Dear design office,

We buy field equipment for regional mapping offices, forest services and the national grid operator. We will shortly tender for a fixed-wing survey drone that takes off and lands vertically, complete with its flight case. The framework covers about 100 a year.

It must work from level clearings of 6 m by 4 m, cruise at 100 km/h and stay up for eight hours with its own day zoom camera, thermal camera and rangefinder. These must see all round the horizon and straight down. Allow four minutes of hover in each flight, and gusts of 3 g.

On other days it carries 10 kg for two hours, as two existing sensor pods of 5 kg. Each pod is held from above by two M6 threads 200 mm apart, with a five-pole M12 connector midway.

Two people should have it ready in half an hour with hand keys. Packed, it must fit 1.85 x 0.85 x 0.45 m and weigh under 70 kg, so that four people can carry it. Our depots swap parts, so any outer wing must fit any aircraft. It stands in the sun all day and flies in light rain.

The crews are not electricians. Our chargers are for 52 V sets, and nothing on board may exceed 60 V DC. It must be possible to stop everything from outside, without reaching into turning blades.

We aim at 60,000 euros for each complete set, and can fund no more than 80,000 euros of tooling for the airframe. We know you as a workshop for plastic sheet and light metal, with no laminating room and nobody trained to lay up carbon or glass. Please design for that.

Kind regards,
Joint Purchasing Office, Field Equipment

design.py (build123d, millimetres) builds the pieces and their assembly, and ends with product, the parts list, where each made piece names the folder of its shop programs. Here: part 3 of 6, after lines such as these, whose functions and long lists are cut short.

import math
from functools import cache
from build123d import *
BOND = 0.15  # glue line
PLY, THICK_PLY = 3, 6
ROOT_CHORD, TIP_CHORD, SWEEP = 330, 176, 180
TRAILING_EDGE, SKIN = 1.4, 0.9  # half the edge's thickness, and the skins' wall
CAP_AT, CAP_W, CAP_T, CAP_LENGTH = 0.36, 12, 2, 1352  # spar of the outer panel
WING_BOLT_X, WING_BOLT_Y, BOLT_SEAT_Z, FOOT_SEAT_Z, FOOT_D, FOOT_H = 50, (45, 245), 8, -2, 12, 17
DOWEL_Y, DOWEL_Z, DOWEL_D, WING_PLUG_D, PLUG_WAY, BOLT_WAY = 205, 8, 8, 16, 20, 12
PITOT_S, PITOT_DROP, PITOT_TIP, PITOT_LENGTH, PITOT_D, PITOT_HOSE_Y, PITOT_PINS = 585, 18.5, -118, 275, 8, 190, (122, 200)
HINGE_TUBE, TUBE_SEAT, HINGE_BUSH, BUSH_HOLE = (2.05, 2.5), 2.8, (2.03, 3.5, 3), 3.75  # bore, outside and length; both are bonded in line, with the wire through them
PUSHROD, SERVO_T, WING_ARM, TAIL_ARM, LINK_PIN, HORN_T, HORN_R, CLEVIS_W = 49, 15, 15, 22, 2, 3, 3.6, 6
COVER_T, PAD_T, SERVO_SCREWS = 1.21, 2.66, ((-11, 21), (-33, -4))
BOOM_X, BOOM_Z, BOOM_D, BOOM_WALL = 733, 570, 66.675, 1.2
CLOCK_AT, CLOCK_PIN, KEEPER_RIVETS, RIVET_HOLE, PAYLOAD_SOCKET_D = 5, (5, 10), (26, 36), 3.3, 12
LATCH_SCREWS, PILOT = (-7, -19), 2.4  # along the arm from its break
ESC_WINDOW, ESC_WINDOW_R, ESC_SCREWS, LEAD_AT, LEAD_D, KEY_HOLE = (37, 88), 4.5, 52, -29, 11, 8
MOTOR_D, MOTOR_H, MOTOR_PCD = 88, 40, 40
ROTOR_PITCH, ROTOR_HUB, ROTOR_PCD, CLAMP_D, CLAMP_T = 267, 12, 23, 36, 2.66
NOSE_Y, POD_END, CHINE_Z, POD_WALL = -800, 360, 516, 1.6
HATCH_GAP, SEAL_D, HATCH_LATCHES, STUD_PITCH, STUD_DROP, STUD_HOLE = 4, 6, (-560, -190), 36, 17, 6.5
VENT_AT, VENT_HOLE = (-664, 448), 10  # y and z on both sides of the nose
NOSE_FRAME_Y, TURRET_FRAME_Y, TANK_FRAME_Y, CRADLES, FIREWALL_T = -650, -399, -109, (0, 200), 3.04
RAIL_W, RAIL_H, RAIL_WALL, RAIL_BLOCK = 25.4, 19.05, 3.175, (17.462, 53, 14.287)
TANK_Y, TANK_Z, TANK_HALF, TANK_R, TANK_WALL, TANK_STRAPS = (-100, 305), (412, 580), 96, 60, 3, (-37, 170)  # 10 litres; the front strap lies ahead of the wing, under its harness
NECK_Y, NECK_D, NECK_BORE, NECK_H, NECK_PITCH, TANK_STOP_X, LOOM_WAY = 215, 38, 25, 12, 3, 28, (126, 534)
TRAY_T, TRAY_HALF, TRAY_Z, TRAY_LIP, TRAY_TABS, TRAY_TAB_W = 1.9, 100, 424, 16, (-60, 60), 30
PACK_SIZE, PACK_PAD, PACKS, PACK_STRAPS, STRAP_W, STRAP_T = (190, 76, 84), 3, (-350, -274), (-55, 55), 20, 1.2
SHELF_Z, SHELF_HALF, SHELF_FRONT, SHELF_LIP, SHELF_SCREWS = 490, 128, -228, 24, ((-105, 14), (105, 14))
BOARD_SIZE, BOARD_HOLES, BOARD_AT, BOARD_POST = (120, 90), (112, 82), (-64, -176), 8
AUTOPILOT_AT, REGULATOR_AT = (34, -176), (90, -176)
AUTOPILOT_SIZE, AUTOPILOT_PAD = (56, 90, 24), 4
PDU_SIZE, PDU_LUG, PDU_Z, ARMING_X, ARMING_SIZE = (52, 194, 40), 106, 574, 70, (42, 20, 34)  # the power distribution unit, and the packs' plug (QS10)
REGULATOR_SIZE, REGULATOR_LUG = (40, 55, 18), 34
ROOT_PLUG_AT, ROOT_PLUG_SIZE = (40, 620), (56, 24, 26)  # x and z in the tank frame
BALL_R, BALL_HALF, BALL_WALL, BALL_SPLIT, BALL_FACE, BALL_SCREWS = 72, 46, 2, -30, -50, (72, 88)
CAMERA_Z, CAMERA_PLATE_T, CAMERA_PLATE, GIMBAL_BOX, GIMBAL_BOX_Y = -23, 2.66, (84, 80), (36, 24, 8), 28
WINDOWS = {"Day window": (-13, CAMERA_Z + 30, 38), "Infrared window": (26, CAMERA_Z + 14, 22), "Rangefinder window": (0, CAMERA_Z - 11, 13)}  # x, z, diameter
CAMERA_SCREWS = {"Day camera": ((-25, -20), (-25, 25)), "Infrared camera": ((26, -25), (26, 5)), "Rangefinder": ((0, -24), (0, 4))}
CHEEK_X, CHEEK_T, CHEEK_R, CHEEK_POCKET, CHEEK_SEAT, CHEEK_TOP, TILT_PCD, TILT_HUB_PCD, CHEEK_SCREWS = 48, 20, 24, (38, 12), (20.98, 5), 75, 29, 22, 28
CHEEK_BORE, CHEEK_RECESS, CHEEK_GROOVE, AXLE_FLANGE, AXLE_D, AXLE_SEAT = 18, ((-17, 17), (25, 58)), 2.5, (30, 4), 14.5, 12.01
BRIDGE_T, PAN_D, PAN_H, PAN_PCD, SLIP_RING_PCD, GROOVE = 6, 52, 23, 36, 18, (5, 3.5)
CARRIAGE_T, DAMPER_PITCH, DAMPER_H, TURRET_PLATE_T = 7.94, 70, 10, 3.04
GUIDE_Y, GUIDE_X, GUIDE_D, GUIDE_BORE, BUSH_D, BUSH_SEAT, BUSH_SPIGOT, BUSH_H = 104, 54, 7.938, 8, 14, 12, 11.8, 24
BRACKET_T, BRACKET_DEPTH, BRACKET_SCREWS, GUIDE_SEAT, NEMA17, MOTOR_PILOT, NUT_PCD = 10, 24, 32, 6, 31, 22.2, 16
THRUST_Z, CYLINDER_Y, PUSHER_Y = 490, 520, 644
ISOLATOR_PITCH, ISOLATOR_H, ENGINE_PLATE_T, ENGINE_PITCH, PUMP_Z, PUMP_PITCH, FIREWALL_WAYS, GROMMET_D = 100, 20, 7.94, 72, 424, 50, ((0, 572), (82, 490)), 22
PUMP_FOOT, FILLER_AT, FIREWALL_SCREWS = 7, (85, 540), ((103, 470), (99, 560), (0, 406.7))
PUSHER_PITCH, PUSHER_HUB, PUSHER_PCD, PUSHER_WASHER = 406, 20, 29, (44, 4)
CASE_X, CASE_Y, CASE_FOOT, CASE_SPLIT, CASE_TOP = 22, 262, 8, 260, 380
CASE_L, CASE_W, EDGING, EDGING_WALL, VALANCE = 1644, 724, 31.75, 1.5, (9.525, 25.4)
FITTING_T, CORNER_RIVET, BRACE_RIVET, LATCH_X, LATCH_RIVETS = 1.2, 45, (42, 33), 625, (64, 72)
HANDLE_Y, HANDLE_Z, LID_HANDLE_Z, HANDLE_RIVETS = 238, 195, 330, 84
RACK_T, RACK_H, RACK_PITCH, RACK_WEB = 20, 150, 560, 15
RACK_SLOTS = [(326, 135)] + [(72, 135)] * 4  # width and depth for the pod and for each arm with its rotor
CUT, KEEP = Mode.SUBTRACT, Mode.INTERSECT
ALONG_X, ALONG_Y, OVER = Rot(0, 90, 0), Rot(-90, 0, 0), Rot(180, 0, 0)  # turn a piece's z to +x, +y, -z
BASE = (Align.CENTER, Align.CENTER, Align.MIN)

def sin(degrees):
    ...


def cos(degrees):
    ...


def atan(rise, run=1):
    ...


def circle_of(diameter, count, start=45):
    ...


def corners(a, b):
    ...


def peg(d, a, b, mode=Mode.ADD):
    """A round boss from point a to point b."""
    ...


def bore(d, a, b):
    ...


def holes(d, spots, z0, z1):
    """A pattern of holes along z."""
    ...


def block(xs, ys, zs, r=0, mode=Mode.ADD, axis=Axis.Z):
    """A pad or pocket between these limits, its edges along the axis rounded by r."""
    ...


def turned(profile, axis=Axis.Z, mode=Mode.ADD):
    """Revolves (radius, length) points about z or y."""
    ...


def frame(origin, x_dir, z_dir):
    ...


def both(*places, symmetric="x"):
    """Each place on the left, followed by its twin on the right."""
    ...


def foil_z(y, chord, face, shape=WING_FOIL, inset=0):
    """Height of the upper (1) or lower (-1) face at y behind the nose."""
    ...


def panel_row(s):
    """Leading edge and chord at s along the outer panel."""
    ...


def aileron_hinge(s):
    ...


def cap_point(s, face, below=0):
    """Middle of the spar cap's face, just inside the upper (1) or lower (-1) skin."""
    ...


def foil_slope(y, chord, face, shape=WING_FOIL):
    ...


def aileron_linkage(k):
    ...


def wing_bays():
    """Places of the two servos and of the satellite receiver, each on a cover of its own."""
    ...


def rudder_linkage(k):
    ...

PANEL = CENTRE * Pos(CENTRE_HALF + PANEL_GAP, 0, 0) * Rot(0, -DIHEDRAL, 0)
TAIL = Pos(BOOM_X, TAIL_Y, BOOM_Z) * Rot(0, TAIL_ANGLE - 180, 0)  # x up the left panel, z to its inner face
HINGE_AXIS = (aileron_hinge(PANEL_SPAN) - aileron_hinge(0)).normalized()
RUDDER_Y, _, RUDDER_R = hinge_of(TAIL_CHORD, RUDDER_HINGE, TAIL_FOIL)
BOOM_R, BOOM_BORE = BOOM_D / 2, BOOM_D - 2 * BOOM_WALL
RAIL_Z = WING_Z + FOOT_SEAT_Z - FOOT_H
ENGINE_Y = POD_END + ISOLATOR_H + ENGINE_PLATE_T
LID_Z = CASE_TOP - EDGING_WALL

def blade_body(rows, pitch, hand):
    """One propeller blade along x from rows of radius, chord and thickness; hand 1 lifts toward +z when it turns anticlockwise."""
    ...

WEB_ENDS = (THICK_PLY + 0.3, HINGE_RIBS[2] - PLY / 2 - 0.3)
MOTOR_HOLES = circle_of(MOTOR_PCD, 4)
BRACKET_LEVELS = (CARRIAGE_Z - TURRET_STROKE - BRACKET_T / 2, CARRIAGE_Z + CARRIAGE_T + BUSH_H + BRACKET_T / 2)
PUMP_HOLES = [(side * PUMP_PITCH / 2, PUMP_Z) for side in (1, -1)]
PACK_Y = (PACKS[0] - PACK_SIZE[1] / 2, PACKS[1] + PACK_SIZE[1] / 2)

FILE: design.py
def make_autopilot_pad():
    with BuildPart() as pad:
        with BuildSketch():
            RectangleRounded(*AUTOPILOT_SIZE[:2], 2)
        extrude(amount=AUTOPILOT_PAD)
    return pad.part


BOARD_SPOTS = [(BOARD_AT[0] + x, BOARD_AT[1] + y) for x, y in corners(*BOARD_HOLES)]
SHELF_BACK = TANK_FRAME_Y - THICK_PLY / 2
REGULATOR_HOLES = [(REGULATOR_AT[0], REGULATOR_AT[1] + side * REGULATOR_LUG) for side in (1, -1)]
SHELF_NUTS = BOARD_SPOTS + REGULATOR_HOLES


def shelf_openings():
    with BuildSketch() as openings:
        with Locations(BOARD_AT):
            RectangleRounded(80, 56, 10)
    return openings.sketch


def make_shelf():
    """Avionics shelf, folded up at the back where it is bolted to the tank frame; its top face is z = 0."""
    with BuildPart() as shelf:
        with BuildSketch(Plane.YZ):
            for grow, mode in ((TRAY_T, Mode.ADD), (0, CUT)):
                with Locations((SHELF_BACK - TRAY_T + grow, -grow)):
                    RectangleRounded(300, 100, TRAY_T + grow, align=(Align.MAX, Align.MIN), mode=mode)
            with Locations((SHELF_FRONT, SHELF_LIP)):
                Rectangle(300, 60, align=(Align.MIN, Align.MAX), mode=KEEP)
        extrude(amount=SHELF_HALF, both=True)
        extrude(shelf_openings(), -TRAY_T, mode=CUT)
        holes(4.2, SHELF_NUTS, -TRAY_T, 0)  # clinch nuts M3
        for x, z in SHELF_SCREWS:
            bore(4.5, (x, SHELF_BACK - 5, z), (x, SHELF_BACK, z))
    return shelf.part


def make_power_board():
    with BuildPart() as board:
        with BuildSketch():
            Rectangle(*BOARD_SIZE)
            with GridLocations(*BOARD_HOLES, 2, 2):
                Circle(1.6, mode=CUT)
        extrude(amount=1.6)
    return board.part


def engine_plate_outline():
    with BuildSketch() as outline:
        Circle(46)
        for angle in (45, -45):
            SlotCenterToCenter(ISOLATOR_PITCH * math.sqrt(2), 24, rotation=angle)
        fillet([v for v in outline.vertices() if abs(math.hypot(v.X, v.Y) - 46) < 0.1 and min(abs(v.X), abs(v.Y)) > 1], 8)
    return outline.sketch


def make_engine_plate():
    """Four-armed plate between the isolators and the engine's posts."""
    with BuildPart() as plate:
        extrude(engine_plate_outline(), ENGINE_PLATE_T)
        holes(60, [(0, 0)], 0, ENGINE_PLATE_T)
        holes(6.6, corners(ISOLATOR_PITCH, ISOLATOR_PITCH), 0, ENGINE_PLATE_T)
        holes(5.5, corners(ENGINE_PITCH, ENGINE_PITCH), 0, ENGINE_PLATE_T)
    return plate.part


def make_pusher_washer():
    with BuildPart() as washer:
        Cylinder(PUSHER_WASHER[0] / 2, PUSHER_WASHER[1], align=BASE)
        chamfer(washer.edges().group_by(Axis.Z)[-1], 1)
        holes(10.2, [(0, 0)], 0, PUSHER_WASHER[1])
        holes(5.5, circle_of(PUSHER_PCD, 4), 0, PUSHER_WASHER[1])
    return washer.part


# ---------------------------------------------------------------- turret

def ball_body(wall=0):
    with BuildPart() as ball:
        add(Rot(0, 90, 0) * Rot(0, 0, 90) * Solid.make_sphere(BALL_R - wall))
        block((1.5 * wall - BALL_HALF, BALL_HALF - 1.5 * wall), (BALL_FACE + 1.5 * wall, BALL_R + 1), (-BALL_R - 1, BALL_R + 1), mode=KEEP)
    return ball.part


def ball_shell(y0, y1):
    """A slice of the ball, hollow but for the four screw bosses."""
    with BuildPart() as room:
        add(ball_body(BALL_WALL))
        for x, z in corners(*BALL_SCREWS):
            block((x - math.copysign(5, x), 2 * x), (-BALL_R, BALL_SPLIT + 12), (z - math.copysign(5, z), 2 * z), mode=CUT)
    add(ball_body())
    add(room.part, mode=CUT)
    block((-BALL_R, BALL_R), (y0, y1), (-BALL_R - 1, BALL_R + 1), mode=KEEP)


CAMERA_PLATE_Y = (BALL_SPLIT - 9, BALL_SPLIT - 9 + CAMERA_PLATE[1])
AXLE_HOLES = circle_of(TILT_HUB_PCD, 3, -90)


def make_ball_housing():
    with BuildPart() as housing:
        ball_shell(BALL_SPLIT, BALL_R + 1)
        for side in (1, -1):
            block((side * (BALL_HALF - 7), side * (BALL_HALF - 2)), (BALL_SPLIT, CAMERA_PLATE_Y[1] + 2), (CAMERA_Z - CAMERA_PLATE_T - 2.5, CAMERA_Z + 2.5))
        block((-CAMERA_PLATE[0] / 2 - BOND, CAMERA_PLATE[0] / 2 + BOND), (BALL_SPLIT, CAMERA_PLATE_Y[1] + BOND), (CAMERA_Z - CAMERA_PLATE_T - BOND, CAMERA_Z + BOND), mode=CUT)
        peg(AXLE_FLANGE[0] + 2, (2 - BALL_HALF, 0, 0), (5.5 - BALL_HALF, 0, 0))
        block((1.5 * BALL_WALL - BALL_HALF, 6 - BALL_HALF), (0, AXLE_FLANGE[0]), (-3, 1), mode=CUT)  # the cable's way past the day camera
        bore(8, (-BALL_R, 0, 0), (BALL_R, 0, 0))
        for y, z in circle_of(TILT_HUB_PCD, 3, 90):
            bore(3.4, (0, y, z), (BALL_R, y, z))
            bore(5, (-BALL_R, y, z), (0, y, z))  # the driver reaches the motor's screws through these
        for y, z in AXLE_HOLES:
            bore(4, (-BALL_R, y, z), (0, y, z))  # heat-set inserts M3
        for x, z in corners(*BALL_SCREWS):
            bore(PILOT, (x, BALL_SPLIT, z), (x, BALL_SPLIT + 10, z))
    return housing.part


def make_ball_face():
    with BuildPart() as face:
        ball_shell(-BALL_R, BALL_SPLIT)
        for x in (-28, 28):
            block((x - 3, x + 3), (BALL_FACE + 2, CAMERA_PLATE_Y[0] - BOND), (CAMERA_Z - CAMERA_PLATE_T - 2, CAMERA_Z - 0.5))  # keeps the camera plate in
        for x, z, d in WINDOWS.values():
            bore(d - 3, (x, BALL_FACE, z), (x, BALL_FACE + 4, z))
            bore(d + 0.3, (x, BALL_FACE, z), (x, BALL_FACE + 1.8, z))
        for x, z in corners(*BALL_SCREWS):
            bore(3.3, (x, BALL_SPLIT, z), (x, -BALL_R, z))
            bore(6.5, (x, BALL_SPLIT - 3, z), (x, -BALL_R, z))
    return face.part


def camera_screws():
    """Places of the countersunk screws in the camera plate, whose top face is z = 0."""
    return [Pos(x, y, 0) if name == "Rangefinder" else Pos(x, y, -CAMERA_PLATE_T) * OVER for name, spots in CAMERA_SCREWS.items() for x, y in spots]


def make_camera_plate():
    with BuildPart() as plate:
        block((-CAMERA_PLATE[0] / 2, CAMERA_PLATE[0] / 2), CAMERA_PLATE_Y, (-CAMERA_PLATE_T, 0), 2)
        for place in camera_screws():
            with Locations(place):
                CounterSinkHole(1.7, 3.4, CAMERA_PLATE_T, 90)
    return plate.part


def make_cheek():
    """One side of the yoke: z runs outward along the tilt axis, y up. It takes the tilt motor or the bearing."""
    with BuildPart() as cheek:
        with BuildSketch():
            Circle(CHEEK_R)
            Rectangle(2 * CHEEK_R, CHEEK_TOP, align=(Align.CENTER, Align.MIN))
        extrude(amount=CHEEK_T)
        holes(CHEEK_POCKET[0], [(0, 0)], 0, CHEEK_POCKET[1])
        holes(CHEEK_SEAT[0], [(0, 0)], 0, CHEEK_POCKET[1] + CHEEK_SEAT[1])  # bearing 6801, N7
        holes(CHEEK_BORE, [(0, 0)], 0, CHEEK_T)
        holes(3.4, circle_of(TILT_PCD, 3, -90), 0, CHEEK_T)
        block(*CHEEK_RECESS, (0, CHEEK_POCKET[1]), 6, CUT)
        block((-GROOVE[0] / 2, GROOVE[0] / 2), (0, CHEEK_TOP), (CHEEK_T - CHEEK_GROOVE, CHEEK_T), mode=CUT)  # cable
        for x in (-CHEEK_SCREWS / 2, CHEEK_SCREWS / 2):
            bore(4, (x, CHEEK_TOP, CHEEK_T / 2), (x, CHEEK_TOP - 9, CHEEK_T / 2))  # M4
            bore(3.3, (x, CHEEK_TOP, CHEEK_T / 2), (x, CHEEK_TOP - 13, CHEEK_T / 2))
    return cheek.part


AXLE_SHOULDER = CHEEK_X + CHEEK_POCKET[1] - BALL_HALF


def make_tilt_axle():
    (flange, t), seat, end = AXLE_FLANGE, AXLE_SEAT / 2, AXLE_SHOULDER + CHEEK_SEAT[1]
    with BuildPart() as axle:
        turned([(4, 0), (flange / 2, 0), (flange / 2, t), (AXLE_D / 2, t), (AXLE_D / 2, AXLE_SHOULDER), (seat, AXLE_SHOULDER), (seat, end - 0.4), (seat - 0.4, end), (4, end)])  # bearing 6801, m5
        holes(3.4, AXLE_HOLES, 0, t)
    return axle.part


BRIDGE_HOLES = corners(2 * CHEEK_X + CHEEK_T, CHEEK_SCREWS)


def make_bridge():
    with BuildPart() as bridge:
        with BuildSketch():
            RectangleRounded(2 * (CHEEK_X + CHEEK_T), 2 * CHEEK_R, 3)
        extrude(amount=BRIDGE_T)
        block((-CHEEK_X - CHEEK_T, CHEEK_X + CHEEK_T), (-GROOVE[0] / 2, GROOVE[0] / 2), (BRIDGE_T - GROOVE[1], BRIDGE_T), mode=CUT)  # cables
        holes(4.5, BRIDGE_HOLES, 0, BRIDGE_T)
        with Locations(*(Pos(x, y, 0) * OVER for x, y in circle_of(PAN_PCD, 4))):
            CounterSinkHole(1.7, 3.4, BRIDGE_T, 90)
    return bridge.part


def make_turret_plate():
    with BuildPart() as plate:
        with BuildSketch():
            RectangleRounded(DAMPER_PITCH + 16, DAMPER_PITCH + 16, 8)
            Circle(6.5, mode=CUT)
            with GridLocations(DAMPER_PITCH, DAMPER_PITCH, 2, 2):
                Circle(2.25, mode=CUT)
            with PolarLocations(PAN_PCD / 2, 4, 45):
                Circle(1.7, mode=CUT)
            with PolarLocations(SLIP_RING_PCD / 2, 3):
                Circle(1, mode=CUT)  # M2
        extrude(amount=TURRET_PLATE_T)
    return plate.part


def carriage_outline():
    half = DAMPER_PITCH / 2 + 9
    with BuildSketch() as outline:
        Polygon((-half, -half), (half, -half), (half, half + 12), (GUIDE_X + 12, GUIDE_Y - 14), (GUIDE_X + 12, GUIDE_Y + 14), (-GUIDE_X - 12, GUIDE_Y + 14), (-GUIDE_X - 12, GUIDE_Y - 14), (-half, half + 12), align=None)
        fillet(outline.vertices(), 8)
    return outline.sketch


CARRIAGE_WINDOW = ((-30, 30), (48, GUIDE_Y - 20))
NUT_HOLES = [(side * NUT_PCD / 2, GUIDE_Y) for side in (1, -1)]


def make_carriage():
    with BuildPart() as carriage:
        extrude(carriage_outline(), CARRIAGE_T)
        holes(PAN_D + 12, [(0, 0)], 0, CARRIAGE_T)
        block(*CARRIAGE_WINDOW, (0, CARRIAGE_T), 8, CUT)
        holes(4, corners(DAMPER_PITCH, DAMPER_PITCH), 0, CARRIAGE_T)  # M4
        holes(BUSH_SEAT, [(side * GUIDE_X, GUIDE_Y) for side in (1, -1)], 0, CARRIAGE_T)
        holes(10.4, [(0, GUIDE_Y)], 0, CARRIAGE_T)
        holes(3.4, NUT_HOLES, 0, CARRIAGE_T)
    return carriage.part


def make_guide_bush():
    """Bonded into the carriage, where the two rods line it up while it cures; z = 0 is its shoulder."""
    r = BUSH_SPIGOT / 2
    with BuildPart() as bush:
        turned([(GUIDE_BORE / 2, 0.5 - CARRIAGE_T), (r - 0.4, 0.5 - CARRIAGE_T), (r, 0.9 - CARRIAGE_T), (r, 0), (BUSH_D / 2, 0), (BUSH_D / 2, BUSH_H), (GUIDE_BORE / 2, BUSH_H)])
    return bush.part


GUIDE_LENGTH = BRACKET_LEVELS[1] - BRACKET_LEVELS[0] - BRACKET_T + 2 * GUIDE_SEAT - 0.4


def make_guide_rod():
    with BuildPart() as rod:
        Cylinder(GUIDE_D / 2, GUIDE_LENGTH)
        chamfer(rod.edges().filter_by(GeomType.CIRCLE), 0.5)
    return rod.part


def make_lift_bracket():
    """Holds one end of both rods to the turret frame; the upper one carries the motor (NEMA 17)."""
    with BuildPart() as bracket:
        block((-GUIDE_X - 10, GUIDE_X + 10), (-21, BRACKET_DEPTH), (-BRACKET_T / 2, BRACKET_T / 2), 4)
        holes(MOTOR_PILOT, [(0, 0)], -BRACKET_T, BRACKET_T)
        holes(3.4, corners(NEMA17, NEMA17), -BRACKET_T, BRACKET_T)
        holes(GUIDE_BORE, [(side * GUIDE_X, 0) for side in (1, -1)], BRACKET_T / 2 - GUIDE_SEAT, BRACKET_T)
        for x in (-BRACKET_SCREWS, BRACKET_SCREWS):
            bore(4, (x, BRACKET_DEPTH, 0), (x, BRACKET_DEPTH - 11, 0))  # M4
            bore(3.3, (x, BRACKET_DEPTH, 0), (x, BRACKET_DEPTH - 15, 0))
    return bracket.part


# ---------------------------------------------------------------- flight case

CASE = Pos(CASE_X, CASE_Y, 0)
BOX_L, BOX_W = CASE_L - 2 * EDGING_WALL, CASE_W - 2 * EDGING_WALL  # over the panels
TIERS = {"base": (CASE_FOOT + EDGING_WALL + THICK_PLY, CASE_SPLIT - EDGING_WALL), "lid": (CASE_SPLIT + EDGING_WALL, LID_Z - THICK_PLY)}  # bottom and top of the walls
RIVET_GRIP = FITTING_T + EDGING_WALL + THICK_PLY


def wall_rivets(tier, long):
    """(along, z) of the rivets that hold corners, braces, latches, hinges and handles to a wall."""
    half, k = (CASE_L if long else CASE_W) / 2, -1 if tier == "base" else 1
    spots = [(half - CORNER_RIVET, CASE_FOOT + CORNER_RIVET if k < 0 else CASE_TOP - CORNER_RIVET), (half - BRACE_RIVET[0], CASE_SPLIT + k * BRACE_RIVET[1])]
    if long:
        spots += [(LATCH_X + i * LATCH_RIVETS[0] / 2, CASE_SPLIT + k * LATCH_RIVETS[1] / 2) for i in (1, -1)] + [(HANDLE_RIVETS / 2, LID_HANDLE_Z)] * (k > 0)
    elif k < 0:
        spots += [(HANDLE_Y + i * HANDLE_RIVETS / 2, HANDLE_Z) for i in (1, -1)]
    return [(side * along, z) for along, z in spots for side in (1, -1)]


def make_case_wall(tier, long):
    """x along the wall, y up; its outer face is z = 0."""
    with BuildPart() as wall:
        with BuildSketch():
            with Locations((0, sum(TIERS[tier]) / 2)):
                Rectangle(BOX_L if long else BOX_W - 2 * THICK_PLY, TIERS[tier][1] - TIERS[tier][0])
            with Locations(*wall_rivets(tier, long)):
                Circle(2.15, mode=CUT)
        extrude(amount=-THICK_PLY)
    return wall.part


def make_case_panel():
    with BuildPart() as panel:
        Box(BOX_L, BOX_W, THICK_PLY, align=BASE)
    return panel.part


RACK_W = BOX_W - 2 * THICK_PLY - 1


def make_case_rack():
    """Foam comb across the case, two to a rack. Pod and arms stand in its slots; centre wing, tail panels and outer panels lie flat on its teeth."""
    with BuildPart() as rack:
        with BuildSketch():
            Rectangle(RACK_W, RACK_H, align=(Align.CENTER, Align.MIN))
            x = RACK_WEB - RACK_W / 2
            for width, depth in RACK_SLOTS:
                with Locations((x + width / 2, RACK_H)):
                    RectangleRounded(width, 2 * depth, 0.4 * width, mode=CUT)
                x += width + RACK_WEB
        extrude(amount=RACK_T / 2, both=True)
    return rack.part


def make_lid_pad():
    with BuildPart() as pad:
        Box(3 * RACK_T, RACK_W, RACK_T, align=BASE)
    return pad.part


def make_edging(length):
    """Angle along z with its outer corner on the axis."""
    with BuildPart() as angle:
        with BuildSketch():
            Rectangle(EDGING, EDGING, align=Align.MIN)
            with Locations((EDGING_WALL, EDGING_WALL)):
                Rectangle(EDGING, EDGING, align=Align.MIN, mode=CUT)
        extrude(amount=length / 2, both=True)
    return angle.part


def make_valance(length):
    """Channel along z that caps a wall where lid and base meet; its back lies on the axis."""
    with BuildPart() as channel:
        with BuildSketch():
            Rectangle(*VALANCE, align=(Align.CENTER, Align.MIN))
            with Locations((0, EDGING_WALL)):
                Rectangle(VALANCE[0] - 2 * EDGING_WALL, VALANCE[1], align=(Align.CENTER, Align.MIN), mode=CUT)
        extrude(amount=length / 2, both=True)
    return channel.part


EDGING_LENGTHS = {"Long edging": CASE_L - 2 * EDGING - 1, "Short edging": CASE_W - 2 * EDGING - 1, "Base upright": CASE_SPLIT - CASE_FOOT - EDGING - 1, "Lid upright": CASE_TOP - CASE_SPLIT - EDGING - 1}


# ---------------------------------------------------------------- standard parts

def hex_socket(across, top, depth):
    with BuildSketch(Plane.XY.offset(top)) as socket:
        RegularPolygon(across / 2, 6, major_radius=False)
    extrude(socket.sketch, -depth, mode=CUT)


def shank(d, length):
    return [(0, -length), (0.38 * d, -length), (d / 2, 0.12 * d - length)]


@cache
def make_cap_screw(d, length):
    r = {2: 1.9, 3: 2.75, 4: 3.5, 5: 4.25, 6: 5}[d]
    with BuildPart() as screw:
        turned([*shank(d, length), (d / 2, 0), (r, 0), (r, 0.9 * d), (0.9 * r, d), (0, d)])
        hex_socket({2: 1.5, 3: 2.5, 4: 3, 5: 4, 6: 5}[d], d, 0.55 * d)
    return screw.part


@cache
def make_button_screw(d, length):
    r, h = 0.95 * d, 0.55 * d
    with BuildPart() as screw:
        turned([*shank(d, length), (d / 2, 0), (r, 0), (r, 0.2 * h), (0.75 * r, 0.7 * h), (0.45 * r, h), (0, h)])
        hex_socket({2.5: 1.5, 3: 2, 4: 2.5, 5: 3}[d], h, 0.6 * h)
    return screw.part


@cache
def make_countersunk_screw(length):
    with BuildPart() as screw:
        turned([*shank(3, length), (1.5, -1.86), (3.36, 0), (0, 0)])
        hex_socket(2, 0, 1.1)
    return screw.part


@cache
def make_tapping_screw(length):
    with BuildPart() as screw:
        turned([(0, -length), (0.3, -length), (1.45, 2.3 - length), (1.45, 0), (2.75, 0), (2.75, 1.4), (1.8, 2.4), (0, 2.4)])
        for xs, ys in (((-1.4, 1.4), (-0.3, 0.3)), ((-0.3, 0.3), (-1.4, 1.4))):
            block(xs, ys, (1.2, 2.4), mode=CUT)
    return screw.part


@cache
def make_lock_nut(d):
    across, hexagon, height = {4: (7, 3.2, 5), 6: (10, 5.2, 7)}[d]
    with BuildPart() as nut:
        with BuildSketch():
            RegularPolygon(across / 2, 6, major_radius=False)
        extrude(amount=hexagon)
        peg(0.9 * across, (0, 0, 0), (0, 0, height))
        holes(d, [(0, 0)], 0, height)
    return nut.part


@cache
def make_clinch_nut(d):
    body, neck, height = {3: (6.3, 4.2, 1.5), 6: (11, 8.7, 4)}[d]
    with BuildPart() as nut:
        turned([(d / 2, -0.9), (neck / 2, -0.9), (neck / 2, 0), (body / 2, 0), (body / 2, height), (d / 2, height)])
    return nut.part


@cache
def make_pin(d, length):
    with BuildPart() as pin:
        Cylinder(d / 2, length, align=BASE)
        chamfer(pin.edges().filter_by(GeomType.CIRCLE), d / 10)
    return pin.part


def make_rivet():
    with BuildPart() as rivet:
        head = [(2, 0), (3.5, 0), (2.6, 1.5), (1.2, 2.25), (0, 2.4)]
        turned([*((r, -RIVET_GRIP - z) for r, z in head[::-1]), *head])
    return rivet.part


def make_ring(inner, outer, height):
    with BuildPart() as ring:
        turned([(inner / 2, 0), (outer / 2, 0), (outer / 2, height), (inner / 2, height)])
    return ring.part


def make_rivet_nut(d, length):
    """Sits flush in a countersunk hole of d + 2."""
    r = d / 2 + 1
    with BuildPart() as nut:
        turned([(d / 2, 0), (r + 0.6, 0), (r, -0.6), (r, -length), (d / 2, -length)])
    return nut.part


def make_insert(d, length):
    with BuildPart() as insert:
        turned([(d / 2, 0), (d / 2 + 0.5, 0), (d / 2 + 0.5, -length), (d / 2, -length)])
    return insert.part


def make_blind_rivet():
    """As set, through keeper, tube and sleeve; its bulb is left off"""
    with BuildPart() as rivet:
        turned([(0.8, 1), (2, 0.9), (3.2, 0.3), (3.2, 0), (RIVET_HOLE / 2, 0), (RIVET_HOLE / 2, -7), (0.8, -7)])
    return rivet.part


def make_nut_plate():
    with BuildPart() as nut:
        turned([(2, 0), (9, 0), (9, 0.8), (3.5, 1.2), (3.5, 6), (2, 6)])
    return nut.part


def make_blanking_plug():
    """Keeps the rain out of a bolt's hole in the top skin; z = 0 is the skin's outer face."""
    r = BOLT_WAY / 2
    with BuildPart() as plug:
        turned([(0, 0.9), (r, 0.9), (r + 1.5, 0.3), (r + 1.5, 0), (r + 0.1, 0), (r + 0.1, -SKIN - 0.3), (r + 0.6, -SKIN - 0.3), (r - 0.4, -2.5), (r - 1.5, -2.5), (r - 1.5, -0.3), (0, -0.3)])
    return plug.part


def make_vent():
    """Louvred plug that lets air into the pod; z = 0 is the shell's outer face."""
    with BuildPart() as vent:
        turned([(0, 1.2), (5, 1.2), (6, 0.6), (6, BOND), (VENT_HOLE / 2 - 0.1, BOND), (VENT_HOLE / 2 - 0.1, -4), (4, -4), (4, 0), (0, 0)])
        for y in (-2.2, 0, 2.2):
            block((-2.8, 2.8), (y - 0.6, y + 0.6), (-1, 2), mode=CUT)
    return vent.part


def make_grommet(sheet):
    r, groove = GROMMET_D / 2, sheet / 2
    half = [(r, groove), (r + 2, groove), (r + 1, groove + 2), (r - 2, groove + 2), (r - 3, groove + 1)]
    with BuildPart() as grommet:
        turned([*half, *((x, -z) for x, z in half[::-1])])
    return grommet.part


def make_flanged_grommet(sheet):
    r, face = GROMMET_D / 2 - 0.1, sheet / 2 + 0.1
    with BuildPart() as grommet:
        turned([(r - 3, -face), (r - 2, -face - 1), (r, -face - 1), (r, face), (r + 3, face), (r + 2, face + 2), (r - 2, face + 2), (r - 3, face + 1)])
    return grommet.part


def make_board_post():
    with BuildPart() as post:
        with BuildSketch():
            RegularPolygon(2.75, 6, major_radius=False)
        extrude(amount=BOARD_POST)
        peg(3, (0, 0, 0), (0, 0, -5))
        holes(3, [(0, 0)], BOARD_POST - 6, BOARD_POST)
    return post.part


def make_stop_button():
    """Latching mushroom button on a bush M16 x 1; z = 0 is the shell's outer face."""
    with BuildPart() as button:
        turned([(0, -32), (7, -32), (7, -12), (8, -12), (8, 0), (10.5, 0), (10.5, 3), (7, 4), (7, 9), (12, 9), (12, 13), (8, 16), (0, 17)])
    return button.part


def make_nut(d, across, height):
    with BuildPart() as nut:
        with BuildSketch():
            RegularPolygon(across / 2, 6, major_radius=False)
            Circle(d / 2, mode=CUT)
        extrude(amount=height)
    return nut.part


# ---------------------------------------------------------------- bought units: drives

def make_lift_stator():
    """Base, bearing tube and a stack of 24 teeth."""
    with BuildPart() as stator:
        turned([(12, 0), (36, 0), (36, 5), (15, 5), (15, 8), (29, 8), (29, 30), (15, 30), (15, 31), (12, 31)])
        with BuildSketch(Plane.XY.offset(8)):
            with PolarLocations(34, 24):
                Rectangle(11, 3)
        extrude(amount=22)
        holes(4, MOTOR_HOLES, 0, 5)
    return stator.part


def make_lift_winding():
    with BuildPart() as winding:
        turned([(29.5, 30), (38, 30), (38, 31.5), (29.5, 31.5)])
    return winding.part


def make_lift_bell():
    r = MOTOR_D / 2
    with BuildPart() as bell:
        turned([(0, 1), (5.98, 1), (5.98, 32), (40, 32), (40, 6), (r, 6), (r, 33), (r - 3, 35), (20, 36), (20, MOTOR_H), (5, MOTOR_H), (5, MOTOR_H + 6), (0, MOTOR_H + 6)])
        with BuildSketch(Plane.XY.offset(31)):
            with PolarLocations(31, 6):
                RectangleRounded(13, 21, 4)
        extrude(amount=6, mode=CUT)
        holes(3, circle_of(ROTOR_PCD, 4), 32, MOTOR_H)
    return bell.part


def make_propeller(rows, pitch, hand, hub, pcd, hole):
    with BuildPart() as propeller:
        blade = Pos(0, 0, hub / 2) * blade_body(rows, pitch, hand)
        add([blade, Rot(0, 0, 180) * blade])
        Cylinder(23, hub, align=BASE)
        holes(10.1, [(0, 0)], -1, hub + 1)
        holes(hole, circle_of(pcd, 4), -1, hub + 1)
    return propeller.part

def make_lift_controller():
    """Potted board that hangs in the arm from its heat sink; drawn about the tube's axis."""
    with BuildPart() as controller:
        peg(BOOM_D + 4, (0, -ESC_SCREWS - 7, 0), (0, ESC_SCREWS + 7, 0))
        bore(BOOM_D, (0, -70, 0), (0, 70, 0))
        block((-21, 21), (-ESC_SCREWS - 7, ESC_SCREWS + 7), (0, BOOM_D), 8, KEEP)
        with BuildSketch(Plane.XZ):
            Circle(BOOM_R + 1)
            with Locations((0, 8)):
                Rectangle(ESC_WINDOW[0] - 3, BOOM_R, align=(Align.CENTER, Align.MIN), mode=KEEP)
        extrude(amount=ESC_WINDOW[1] / 2 - 2, both=True)
        holes(3.2, [(0, side * ESC_SCREWS) for side in (1, -1)], 0, BOOM_D)
    return controller.part


def make_servo_case():
    with BuildPart() as case:
        block((-38, -5.5), (-9, 26.5), (-SERVO_T / 2, SERVO_T / 2), 1, axis=Axis.X)
        peg(11, (-6, 0, 0), (-4, 0, 0))
        bore(5.1, (-9, 0, 0), (-4, 0, 0))
        holes(2.5, SERVO_SCREWS, -SERVO_T, SERVO_T)
    return case.part


def make_servo_output(arm):
    with BuildPart() as output:
        with BuildSketch(Plane.YZ):
            Polygon((-4, 0), (4, 0), (2.8, arm), (-2.8, arm), align=None)
            with Locations((0, arm)):
                Circle(2.8)
                Circle(HINGE_BUSH[0] / 2, mode=CUT)
        extrude(amount=HORN_T / 2, both=True)
        peg(8.2, (-3.8, 0, 0), (HORN_T / 2, 0, 0))
        peg(5, (-8.8, 0, 0), (0, 0, 0))
    return output.part


def make_pushrod():
    with BuildPart() as rod:
        peg(3, (0, -10, 0), (0, 10 - PUSHROD, 0))
        for y, k in ((0, -1), (-PUSHROD, 1)):
            block((-CLEVIS_W / 2, CLEVIS_W / 2), (y - 2.5 * k, y + 13 * k), (-2.5, 2.5), 2, axis=Axis.X)
            block((-HORN_T / 2 - 0.25, HORN_T / 2 + 0.25), (y - 3 * k, y + 7.5 * k), (-3, 3), mode=CUT)
            bore(LINK_PIN, (-CLEVIS_W, y, 0), (CLEVIS_W, y, 0))
    return rod.part


ENGINE = Pos(0, ENGINE_Y, THRUST_Z)
BARREL_Y, FLANGE_Y, THROTTLE_AT, SILENCER_AT = CYLINDER_Y - ENGINE_Y, PUSHER_Y - ENGINE_Y, (0, 72, 84), (-112, -36)


def make_crankcase():
    """Crankcase with its back plate and four mounting posts; y runs aft from the engine plate."""
    with BuildPart() as case:
        turned([(10.05, 55), (39, 55), (39, 170), (26, 190), (21, FLANGE_Y - 18), (10.05, FLANGE_Y - 18)], Axis.Y)
        block((-44, 44), (55, 63), (-44, 44), 8, axis=Axis.Y)
        bore(20.1, (0, 50, 0), (0, 70, 0))
        for x, z in corners(ENGINE_PITCH, ENGINE_PITCH):
            peg(13, (x, 0, z), (x, 56, z))
            bore(5, (x, 0, z), (x, 14, z))
        block((-30, 30), (BARREL_Y - 30, BARREL_Y + 30), (20, 42), 6)
    return case.part


def make_cylinder():
    """Finned barrel, head, rocker covers and pushrod tubes."""
    with BuildPart() as cylinder:
        fins = [point for z in range(46, 94, 6) for point in ((26, z), (39, z), (39, z + 2), (26, z + 2))]
        turned([(0, 42), (26, 42), *fins, (26, 94), (0, 94)])
        block((-32, 32), (-29, 31), (94, 107), 8)
        for x in (-16, 16):
            block((x - 10, x + 10), (-16, 46), (107, 119), 6)
            peg(7, (x, 42.8, 36), (x, 42.8, 108))
    return cylinder.part


def make_crankshaft():
    with BuildPart() as shaft:
        turned([(0, 19), (10, 19), (10, FLANGE_Y - 16), (24, FLANGE_Y - 16), (24, FLANGE_Y), (5, FLANGE_Y), (5, FLANGE_Y + 30), (0, FLANGE_Y + 30)], Axis.Y)
        for x, z in circle_of(PUSHER_PCD, 4):
            bore(5, (x, FLANGE_Y - 14, z), (x, FLANGE_Y, z))
    return shaft.part


def make_generator_stator():
    with BuildPart() as stator:
        turned([(12, 24), (35, 24), (35, 48), (18, 48), (18, 55), (12, 55)], Axis.Y)
    return stator.part


def make_generator_rotor():
    with BuildPart() as rotor:
        turned([(0, 13), (38, 13), (41, 16), (41, 50), (35.6, 50), (35.6, 19), (0, 19)], Axis.Y)
    return rotor.part


def make_throttle_body():
    """Intake, injector and the throttle's servo, drawn about the butterfly's axis."""
    with BuildPart() as body:
        peg(28, (0, -26, 0), (0, 17, 0))
        block((-12, 12), (12, BARREL_Y - 29 - THROTTLE_AT[1]), (10, 22), 4, axis=Axis.Y)
        block((12, 44), (-22, 12), (-8, 8), 1)
        peg(12, (-10, 10, 8), (-26, 4, 24))
        bore(20, (0, -26, 0), (0, 14, 0))
        bore(4.1, (-14, 0, 0), (20, 0, 0))
    return body.part


def make_butterfly():
    with BuildPart() as butterfly:
        peg(19.6, (0, -0.4, 0), (0, 0.4, 0))
        peg(4, (-13, 0, 0), (19.8, 0, 0))
    return butterfly.part


def make_air_filter():
    with BuildPart() as cone:
        turned([(0, -62), (17, -62), (23, -30), (15, -26), (0, -26)], Axis.Y)
    return cone.part


def make_silencer():
    x, z = SILENCER_AT
    with BuildPart() as silencer:
        add(Pos(x, 0, z) * Solid.revolve(Face(Wire.make_polygon([(r, y, 0) for r, y in ((0, 38), (20, 40), (28, 50), (28, 150), (20, 160), (0, 162))])), 360, Axis.Y))
        with BuildLine(Plane.XZ.offset(-BARREL_Y)) as header:
            FilletPolyline((-32, 101.5), (-78, 101.5), (x, 40), (x, z), radius=30)
        with BuildSketch(Plane((-32, BARREL_Y, 101.5), z_dir=(1, 0, 0))):
            Circle(7)
        sweep(path=header.line)
        peg(14, (x, 145, z - 10), (x - 12, 180, z - 42))
    return silencer.part


def make_plug_cap():
    with BuildPart() as cap:
        turned([(0, 0), (6, 0), (6, 6), (9, 8), (9, 30), (5, 36), (0, 36)])
    return cap.part


def make_isolator():
    with BuildPart() as isolator:
        turned([(0, -12), (3, -12), (3, 0), (12.5, 0), (12.5, 2), (10.5, ISOLATOR_H / 2), (12.5, ISOLATOR_H - 2), (12.5, ISOLATOR_H), (3, ISOLATOR_H), (3, ISOLATOR_H - 10), (0, ISOLATOR_H - 10)])
    return isolator.part


def make_gimbal_half(d, height, pcd, count, start, fixed, pilot=0):
    """Rotor or stator of a hollow-shaft gimbal motor; z runs in from its mounting face."""
    with BuildPart() as half:
        Cylinder(d / 2, height - 0.1, align=BASE)
        if pilot:
            peg(pilot, (0, 0, -4), (0, 0, 0))
        if fixed:
            holes(16.1, [(0, 0)], height - 4.2, height)
        else:
            peg(16, (0, 0, 0), (0, 0, height + 4))
        holes(13 if d > 40 else 8, [(0, 0)], -5, height + 5)
        holes(3, circle_of(pcd, count, start), 0, 5.7)
    return half.part


def make_slip_ring(fixed):
    with BuildPart() as part:
        if fixed:
            turned([(0, 2.5), (12, 2.5), (12, 0), (6.25, 0), (6.25, -19), (4.05, -19), (4.05, -12), (0, -12)])
            holes(2.4, circle_of(SLIP_RING_PCD, 3, 0), 0, 2.5)
        else:
            turned([(0, -12.2), (4, -12.2), (4, -19.2), (6.4, -19.2), (6.4, -22), (0, -22)])  # its collar turns with the pan rotor, and the leads leave its end
    return part.part


def make_turret_damper():
    with BuildPart() as damper:
        turned([(0, -6), (2, -6), (2, 0), (6.5, 0), (5.5, DAMPER_H / 2), (6.5, DAMPER_H), (2, DAMPER_H), (2, DAMPER_H - 6), (0, DAMPER_H - 6)])
    return damper.part


def make_lift_motor():
    with BuildPart() as motor:
        block((-21, 21), (-21, 21), (0, 24), 5)
        block((-16, 16), (-16, 16), (24, 32), 5)  # encoder
        peg(22, (0, 0, -2), (0, 0, 0))
        holes(8.1, [(0, 0)], -2, 12)
        holes(3, corners(NEMA17, NEMA17), 0, 6)
    return motor.part


def make_lead_screw():
    with BuildPart() as screw:
        peg(8, (0, 0, 11.8), (0, 0, BRACKET_LEVELS[0] - BRACKET_LEVELS[1] - BRACKET_T))
    return screw.part


def make_lead_nut():
    with BuildPart() as nut:
        turned([(4.05, -CARRIAGE_T + 0.5), (5.1, -CARRIAGE_T + 0.5), (5.1, 0), (10.9, 0), (10.9, 4), (5.1, 4), (5.1, 8), (4.05, 8)])
        holes(3, [(x, 0) for x, _ in NUT_HOLES], 0, 4)
    return nut.part


# ---------------------------------------------------------------- bought units: electrics, fuel and fittings

def make_block(x, y, z, r=2):
    with BuildPart() as unit:
        block((-x / 2, x / 2), (-y / 2, y / 2), (0, z), r)
    return unit.part


def make_lugged_box(size, lug, hole=3.4):
    """A boxed unit with a screw lug at each end of y."""
    with BuildPart() as unit:
        block((-size[0] / 2, size[0] / 2), (-size[1] / 2, size[1] / 2), (0, size[2]), 3)
        block((-7, 7), (-lug - 5, lug + 5), (0, 2), 3)
        holes(hole, [(0, lug), (0, -lug)], 0, 2)
    return unit.part


RECEIVER_HOLES = corners(*(abs(a - b) for a, b in zip(*SERVO_SCREWS)))


def make_receiver():
    """Patch aerial, receiver and compass in one case, on the hole pattern of a servo; it looks up through foam and skin."""
    with BuildPart() as receiver:
        block((-16, 16), (-18, 18), (0, 9.5), 3)
        block((-12.5, 12.5), (-12.5, 12.5), (9.5, 14), 2)
        holes(2.5, RECEIVER_HOLES, 0, 6)
    return receiver.part


def make_pdu():
    """Sealed box of contactor, fuses and bus bars, with the socket for the packs' plug in its face."""
    w, h, _ = ARMING_SIZE
    with BuildPart() as unit:
        add(make_lugged_box(PDU_SIZE, PDU_LUG, 4.5))
        block((2 - h / 2, h / 2 - 2), (2 - ARMING_X - w / 2, w / 2 - ARMING_X - 2), (PDU_SIZE[2] - 14, PDU_SIZE[2]), 3, CUT)
    return unit.part


def make_arming_plug():
    """On the packs' leads; z = 0 is the face of the power distribution unit."""
    w, h, length = ARMING_SIZE
    with BuildPart() as plug:
        block((1.98 - w / 2, w / 2 - 1.98), (1.98 - h / 2, h / 2 - 1.98), (-13.5, 0), 3)  # tight in its socket
        block((-w / 2, w / 2), (-h / 2, h / 2), (0, length), 4)
    return plug.part


def make_root_connector(plug):
    """Either half of the connector between pod and wing; they meet at y = 0."""
    x, y, z = ROOT_PLUG_SIZE
    with BuildPart() as half:
        block((-x / 2, x / 2), (0, y if plug else -y), (-z / 2, z / 2), 1.5, axis=Axis.Y)
        block((2 - x / 2, x / 2 - 2), (-12, 0), (2 - z / 2, z / 2 - 2), 1.5, Mode.ADD if plug else CUT, Axis.Y)
    return half.part


def make_socket(d, length, mouth):
    """Round connector along z, its mouth at z = 0."""
    with BuildPart() as socket:
        turned([(0, -length), (d / 2, -length), (d / 2, 0), (mouth / 2, 0), (mouth / 2, -8), (0, -8)])
    return socket.part


def make_plug(d, length, mouth, gap):
    with BuildPart() as plug:
        turned([(0, -7.5), (mouth / 2, -7.5), (mouth / 2, gap), (d / 2, gap), (d / 2, gap + length), (0, gap + length)])
    return plug.part


def make_camera(xs, ys, zs, name):
    x, z, d = WINDOWS[name.split()[0] + " window"]
    with BuildPart() as camera:
        block(xs, (ys[0] + 8, ys[1]), zs, 2, axis=Axis.Y)
        peg(d, (x, ys[0], z), (x, ys[0] + 9, z))
        face = CAMERA_Z if zs[0] == CAMERA_Z else zs[1] - 5
        holes(3, CAMERA_SCREWS[name], face, face + 5)
    return camera.part


def make_window(d):
    with BuildPart() as pane:
        Cylinder(d / 2, 1.5, align=BASE)
    return pane.part


CAP_PORTS = [(x, 14) for x in (0, -9, 9)]  # pick-up, vent and filler


def make_tank_cap():
    """Screw cap with its seal, and three elbows that point aft; z = 0 is the neck's rim."""
    with BuildPart() as cap:
        turned([(0, 0), (NECK_D / 2, 0), (NECK_D / 2, 1.5 - NECK_H), (NECK_D / 2 + 3, 1.5 - NECK_H), (NECK_D / 2 + 3, 2), (NECK_D / 2 + 2, 3), (0, 3)])
        for x, y in CAP_PORTS:
            peg(6, (x, 0, 3), (x, 0, 9))
            peg(4, (x, 0, 6), (x, y, 6))
            peg(4, (x, 0, 0), (x, 0, -8))
    return cap.part


def make_payload_socket():
    """Panel socket M12 under its cap; z = 0 is the tube's outer face."""
    with BuildPart() as socket:
        turned([(0, -14), (PAYLOAD_SOCKET_D / 2, -14), (PAYLOAD_SOCKET_D / 2, 0), (8, 0), (8, 2), (7, 2), (7, 7), (0, 7)])
    return socket.part


def make_filler_valve():
    """Shuts by itself when the fuelling probe is pulled out; z = 0 is the firewall's rear face."""
    with BuildPart() as valve:
        turned([(0, -20), (2, -20), (2, -11), (5, -11), (5, 0), (8, 0), (8, 3), (6, 3), (6, 10), (3, 10), (3, 4), (0, 4)])
    return valve.part


def make_fuel_pump():
    """Pump with its filter on top; z stands off the firewall, y is up."""
    with BuildPart() as pump:
        block((-PUMP_PITCH / 2 - 6, PUMP_PITCH / 2 + 6), (-7, 7), (0, PUMP_FOOT), 3)
        add(Pos(0, 0, 19) * Solid.revolve(Face(Wire.make_polygon([(r, y, 0) for r, y in ((0, -10), (15, -10), (15, 54), (5, 58), (11, 62), (11, 92), (2, 96), (2, 104), (0, 104))])), 360, Axis.Y))
        holes(4, [(x, 0) for x, _ in PUMP_HOLES], 0, PUMP_FOOT)
    return pump.part


def make_pack_strap():
    top = PACK_PAD + PACK_SIZE[2]
    with BuildPart() as strap:
        block((-STRAP_W / 2, STRAP_W / 2), (PACK_Y[0] - STRAP_T, PACK_Y[1] + STRAP_T), (-TRAY_T - STRAP_T, top + STRAP_T), 1, axis=Axis.X)
        block((-STRAP_W, STRAP_W), PACK_Y, (-TRAY_T, top), mode=CUT)
        block((-STRAP_W / 2 - 2, STRAP_W / 2 + 2), (PACKS[0] - 12, PACKS[0] + 12), (top + 0.5, top + 6), 2)  # buckle
    return strap.part


def make_tank_strap():
    """Runs under the tank and over both rails."""
    corner, shoulder = Vector(WING_BOLT_X + RAIL_W / 2, RAIL_Z), Vector(TANK_HALF - TANK_R, TANK_Z[1] - TANK_R)
    reach = corner - shoulder
    lean = atan(reach.Y, reach.X) - math.degrees(math.acos(TANK_R / reach.length))
    with BuildPart() as strap:
        with BuildSketch(Plane.XZ):
            for grow, mode in ((STRAP_T, Mode.ADD), (0, CUT)):
                with BuildLine():
                    side = Polyline((0, RAIL_Z + grow), (corner.X + 0.6 * grow, RAIL_Z + grow), shoulder + Vector(cos(lean), sin(lean)) * (TANK_R + grow))
                    RadiusArc(side @ 1, (TANK_HALF + grow, shoulder.Y), TANK_R + grow)
                    Line((TANK_HALF + grow, shoulder.Y), (TANK_HALF + grow, TANK_Z[0] + TANK_R))
                    RadiusArc((TANK_HALF + grow, TANK_Z[0] + TANK_R), (shoulder.X, TANK_Z[0] - grow), TANK_R + grow)
                    Line((shoulder.X, TANK_Z[0] - grow), (0, TANK_Z[0] - grow))
                    mirror(about=Plane.YZ)
                make_face(mode=mode)
        extrude(amount=STRAP_W / 2, both=True)
        block((-12, 12), (-STRAP_W / 2 - 2, STRAP_W / 2 + 2), (RAIL_Z - 4, RAIL_Z + STRAP_T + 0.5), 2)  # buckle
    return strap.part


def make_latch_stud():
    """Goes through the shell from inside, where its base is bonded."""
    base = -POD_WALL - BOND
    with BuildPart() as stud:
        turned([(0, base - 1), (5.5, base - 1), (5.5, base), (3.2, base), (3.2, 1.5), (2, 2.5), (2, 6.5), (3.2, 7), (3.2, 8), (0, 9)])
    return stud.part


def make_hatch_latch():
    """Rubber draw strap with an eye at each end and a tab to pull; drawn stretched from 28 between the eyes, and pulling 70 N."""
    with BuildPart() as latch:
        with BuildSketch(Plane.XY.offset(3)):
            with Locations((0, -4)):
                SlotOverall(STUD_PITCH + 20, 11, rotation=90)
            with GridLocations(1, STUD_PITCH, 1, 2):
                Circle(2, mode=CUT)
        extrude(amount=3.5)
        block((-4.5, 4.5), (-11, 11), (6, 8), 3)
    return latch.part


def make_boom_latch():
    """Over-centre draw latch with a safety catch; z out of the tube, y along the arm from its break."""
    with BuildPart() as latch:
        block((-11, 11), (-40, 21), (0, 7), 4)
        block((-7, 7), (-25, 17), (1.5, 7), mode=CUT)
        block((-7, 7), (-1, 22), (0, 2.5), mode=CUT)
        holes(3.2, [(0, y) for y in LATCH_SCREWS], 0, 2)
    return latch.part


def make_boom_keeper():
    with BuildPart() as keeper:
        block((-5, 5), (6, KEEPER_RIVETS[1] + 6), (-1, 2), 2)
        block((-5, 5), (12, 17), (2, 7))
        bore(BOOM_D + 0.1, (0, 0, -BOOM_R), (0, 50, -BOOM_R))
        holes(RIVET_HOLE, [(0, y) for y in KEEPER_RIVETS], -1, 2)
    return keeper.part


def make_wing_latch(keeper):
    with BuildPart() as latch:
        if keeper:
            block((2, 20), (-11, 11), (0, 1.5), 3)
        else:
            block((-30, -1), (-13, 13), (0, 3), 4)
            block((-8, 12), (-8, 8), (2.2, 3.4), 3)
    return latch.part


def make_tail_knob():
    with BuildPart() as knob:
        turned([*shank(5, 10), (2.5, 0), (5, 0), (5, 6), (8, 7), (8, 15), (6, 17), (0, 17)])
    return knob.part


def make_pitot():
    with BuildPart() as probe:
        turned([(0, 0), (1.5, 0), (PITOT_D / 2, 9), (PITOT_D / 2, PITOT_LENGTH), (0, PITOT_LENGTH)], Axis.Y)
    return probe.part


def make_pitot_cover():
    with BuildPart() as cover:
        turned([(0, -9), (5, -9), (8, -5), (8, 130), (PITOT_D / 2 + 0.1, 130), (PITOT_D / 2 + 0.1, -0.2), (0, -0.2)], Axis.Y)
    return cover.part


def make_streamer_cord():
    with BuildPart() as cord:
        peg(1.5, (0, 0, -8), (0, 0, -66))
        add(Solid.make_torus(7, 1, Plane((0, 0, -72), z_dir=(1, 0, 0))))
    return cord.part


def make_streamer():
    with BuildPart() as streamer:
        with BuildSketch(Plane.XZ):
            Polygon((-16, 6), (-16, -250), (16, -238), (16, 6), align=None)
            Circle(1.6, mode=CUT)
        extrude(amount=0.4, both=True)
    return streamer.part


def make_aerial():
    with BuildPart() as aerial:
        turned([(0, 7), (3.175, 7), (3.175, -0.5), (6, -0.5), (6, -22), (5, -26), (4, -118), (0, -121)])
    return aerial.part


def rivet_pads(spots, heads=()):
    """Bosses of a case fitting that reach down to the panel, with their holes. Of the rivets that go into the edging only the heads are drawn"""
    for x, y in spots:
        peg(12, (x, y, -EDGING_WALL), (x, y, FITTING_T))
    holes(4.2, spots, -EDGING_WALL, FITTING_T)
    for x, y in heads:
        add(Solid.make_cone(3.5, 1.8, 1.8, Plane((x, y, FITTING_T))))


def make_case_corner(wheel):
    """Pressed steel corner, with a ball or a wheel; x, y and z run in along the three edges."""
    with BuildPart() as leaf:
        block((-FITTING_T, CORNER_RIVET + 10), (-FITTING_T, CORNER_RIVET + 10), (0, FITTING_T))
        fillet(leaf.edges().filter_by(Axis.Z).sort_by_distance((99, 99, 0))[0], 20)
        rivet_pads([(CORNER_RIVET, CORNER_RIVET)], [(CORNER_RIVET + 3, 14), (14, CORNER_RIVET + 3)])
    with BuildPart() as corner:
        if wheel:
            add(Pos(18, 0, 18) * Solid.revolve(Face(Wire.make_polygon([(r, y, 0) for r, y in ((0, -0.5), (8, -0.5), (8, -3), (24, -3), (26, -6), (26, -17), (24, -20), (9, -20), (7, -23), (0, -23))])), 360, Axis.Y))
        else:
            add(Pos(7, 7, 7) * Solid.make_sphere(15))
            block((0, 30), (0, 30), (0, 30), mode=CUT)
        for x_dir, z_dir in (((0, 1, 0), (0, 0, -1)), ((0, 0, 1), (-1, 0, 0)), ((1, 0, 0), (0, -1, 0))):
            add(frame((0, 0, 0), x_dir, z_dir) * leaf.part)
    return corner.part


def make_case_brace():
    with BuildPart() as leaf:
        block((-FITTING_T, BRACE_RIVET[0] + 9), (0.3, BRACE_RIVET[1] + 9), (0, FITTING_T))
        fillet(leaf.edges().filter_by(Axis.Z).sort_by_distance((99, 99, 0))[0], 14)
        rivet_pads([BRACE_RIVET], [(BRACE_RIVET[0], 12), (16, 12), (16, BRACE_RIVET[1])])
    with BuildPart() as brace:
        add(frame((0, 0, 0), (1, 0, 0), (0, -1, 0)) * leaf.part)
        mirror(about=Plane((0, 0, 0), z_dir=(1, -1, 0)))
    return brace.part


def make_case_catch(kind):
    """Half of a butterfly latch or of a hinge: y runs away from the lid's joint, z out of the wall."""
    with BuildPart() as catch:
        block((-47, 47), (0.3, 50), (0, FITTING_T))
        fillet(catch.edges().filter_by(Axis.Z).group_by(Axis.Y)[-1], 18)
        rivet_pads([(side * LATCH_RIVETS[0] / 2, LATCH_RIVETS[1] / 2) for side in (1, -1)], [(side * 39, 17) for side in (1, -1)])
        if kind == "latch":
            block((-17, 17), (2, 34), (0, 5), 3)
            block((-14, 14), (-16, 10), (3.5, 5), 2)
            block((-24, 24), (12, 36), (5, 9), 11)
        elif kind == "keeper":
            block((-16, 16), (8, 13), (0, 3.5))
        else:
            peg(8, (0.3, 0, 5.3), (40, 0, 5.3))
            block((0.3, 40), (0.3, 5), (0, 5))
    return catch.part


def make_case_handle():
    half = HANDLE_RIVETS / 2
    with BuildPart() as handle:
        block((-half - 10, half + 10), (-12, 12), (-EDGING_WALL, FITTING_T), 5)
        holes(4.2, [(half, 0), (-half, 0)], -EDGING_WALL, FITTING_T)
        peg(10, (-32, -7, 6), (32, -7, 6))
        for x in (-27, -9, 9, 27):
            peg(14, (x - 5, -7, 6), (x + 5, -7, 6))  # knuckles
        with BuildLine(Plane.XY.offset(7)) as bail:
            FilletPolyline((30, -9), (54, -9), (54, -60), (-54, -60), (-54, -9), (-30, -9), radius=10)
        with BuildSketch(Plane((30, -9, 7), z_dir=(1, 0, 0))):
            Circle(3.5)
        sweep(path=bail.line)
    return handle.part


# ---------------------------------------------------------------- places
# Copies of the two sides alternate left, right; those of the arms run front left, front right, rear left, rear right.

def on(units, *places):
    """Each place on each unit."""
    return [unit * place for place in places for unit in units]


def at_each(spots, z=0, turn=Pos()):
    return [Pos(x, y, z) * turn for x, y in spots]


def on_frame(spots, y, turn):
    return [Pos(x, y, z) * turn for x, z in spots]


def skin_frame(s, y, face, lift):
    """On the outer panel's skin, tilted with it."""
    nose, chord = panel_row(s)
    return Pos(s, y, foil_z(y - nose, chord, face) + lift) * Rot(atan(foil_slope(y - nose, chord, face)), 0, 0)


def over_bolt(x, y, nose=0, chord=ROOT_CHORD):
    """On the top skin at a bolt's hole."""
    return Pos(x, y, foil_z(y - nose, chord, 1)) * Rot(atan(foil_slope(y - nose, chord, 1)), 0, 0)


def cap_frame(face):
    a, b = (cap_point(s, face, CAP_T / 2) for s in WEB_ENDS)
    lean = Vector(0, 1, foil_slope(CAP_AT * ROOT_CHORD, ROOT_CHORD, face))
    return frame((a + b) / 2, b - a, (b - a).cross(lean))


AFT, FORE = ALONG_Y, Rot(90, 0, 0)
LINKS = [(PANEL, aileron_linkage(k)) for k in (0, 1)] + [(TAIL, rudder_linkage(k)) for k in (0, 1)]  # inner and outer aileron, lower and upper ruddervator


def linked(part, *places, symmetric="x"):
    """These places on the given part of all eight linkages."""
    return both(*(panel * link[part] * place for place in places for panel, link in LINKS), symmetric=symmetric)


BAYS = [panel * link["servo"] for panel, link in LINKS] + [PANEL * wing_bays()[2]]  # the last holds the satellite receiver


def in_bays(*places, symmetric="x"):
    return both(*(bay * place for place in places for bay in BAYS), symmetric=symmetric)


def on_aileron_hinge(s, along=0):
    return PANEL * Location(Plane(aileron_hinge(s) + HINGE_AXIS * along, z_dir=HINGE_AXIS))


def on_rudder_hinge(s, along=0):
    return TAIL * Pos(s + along, RUDDER_Y, 0) * ALONG_X
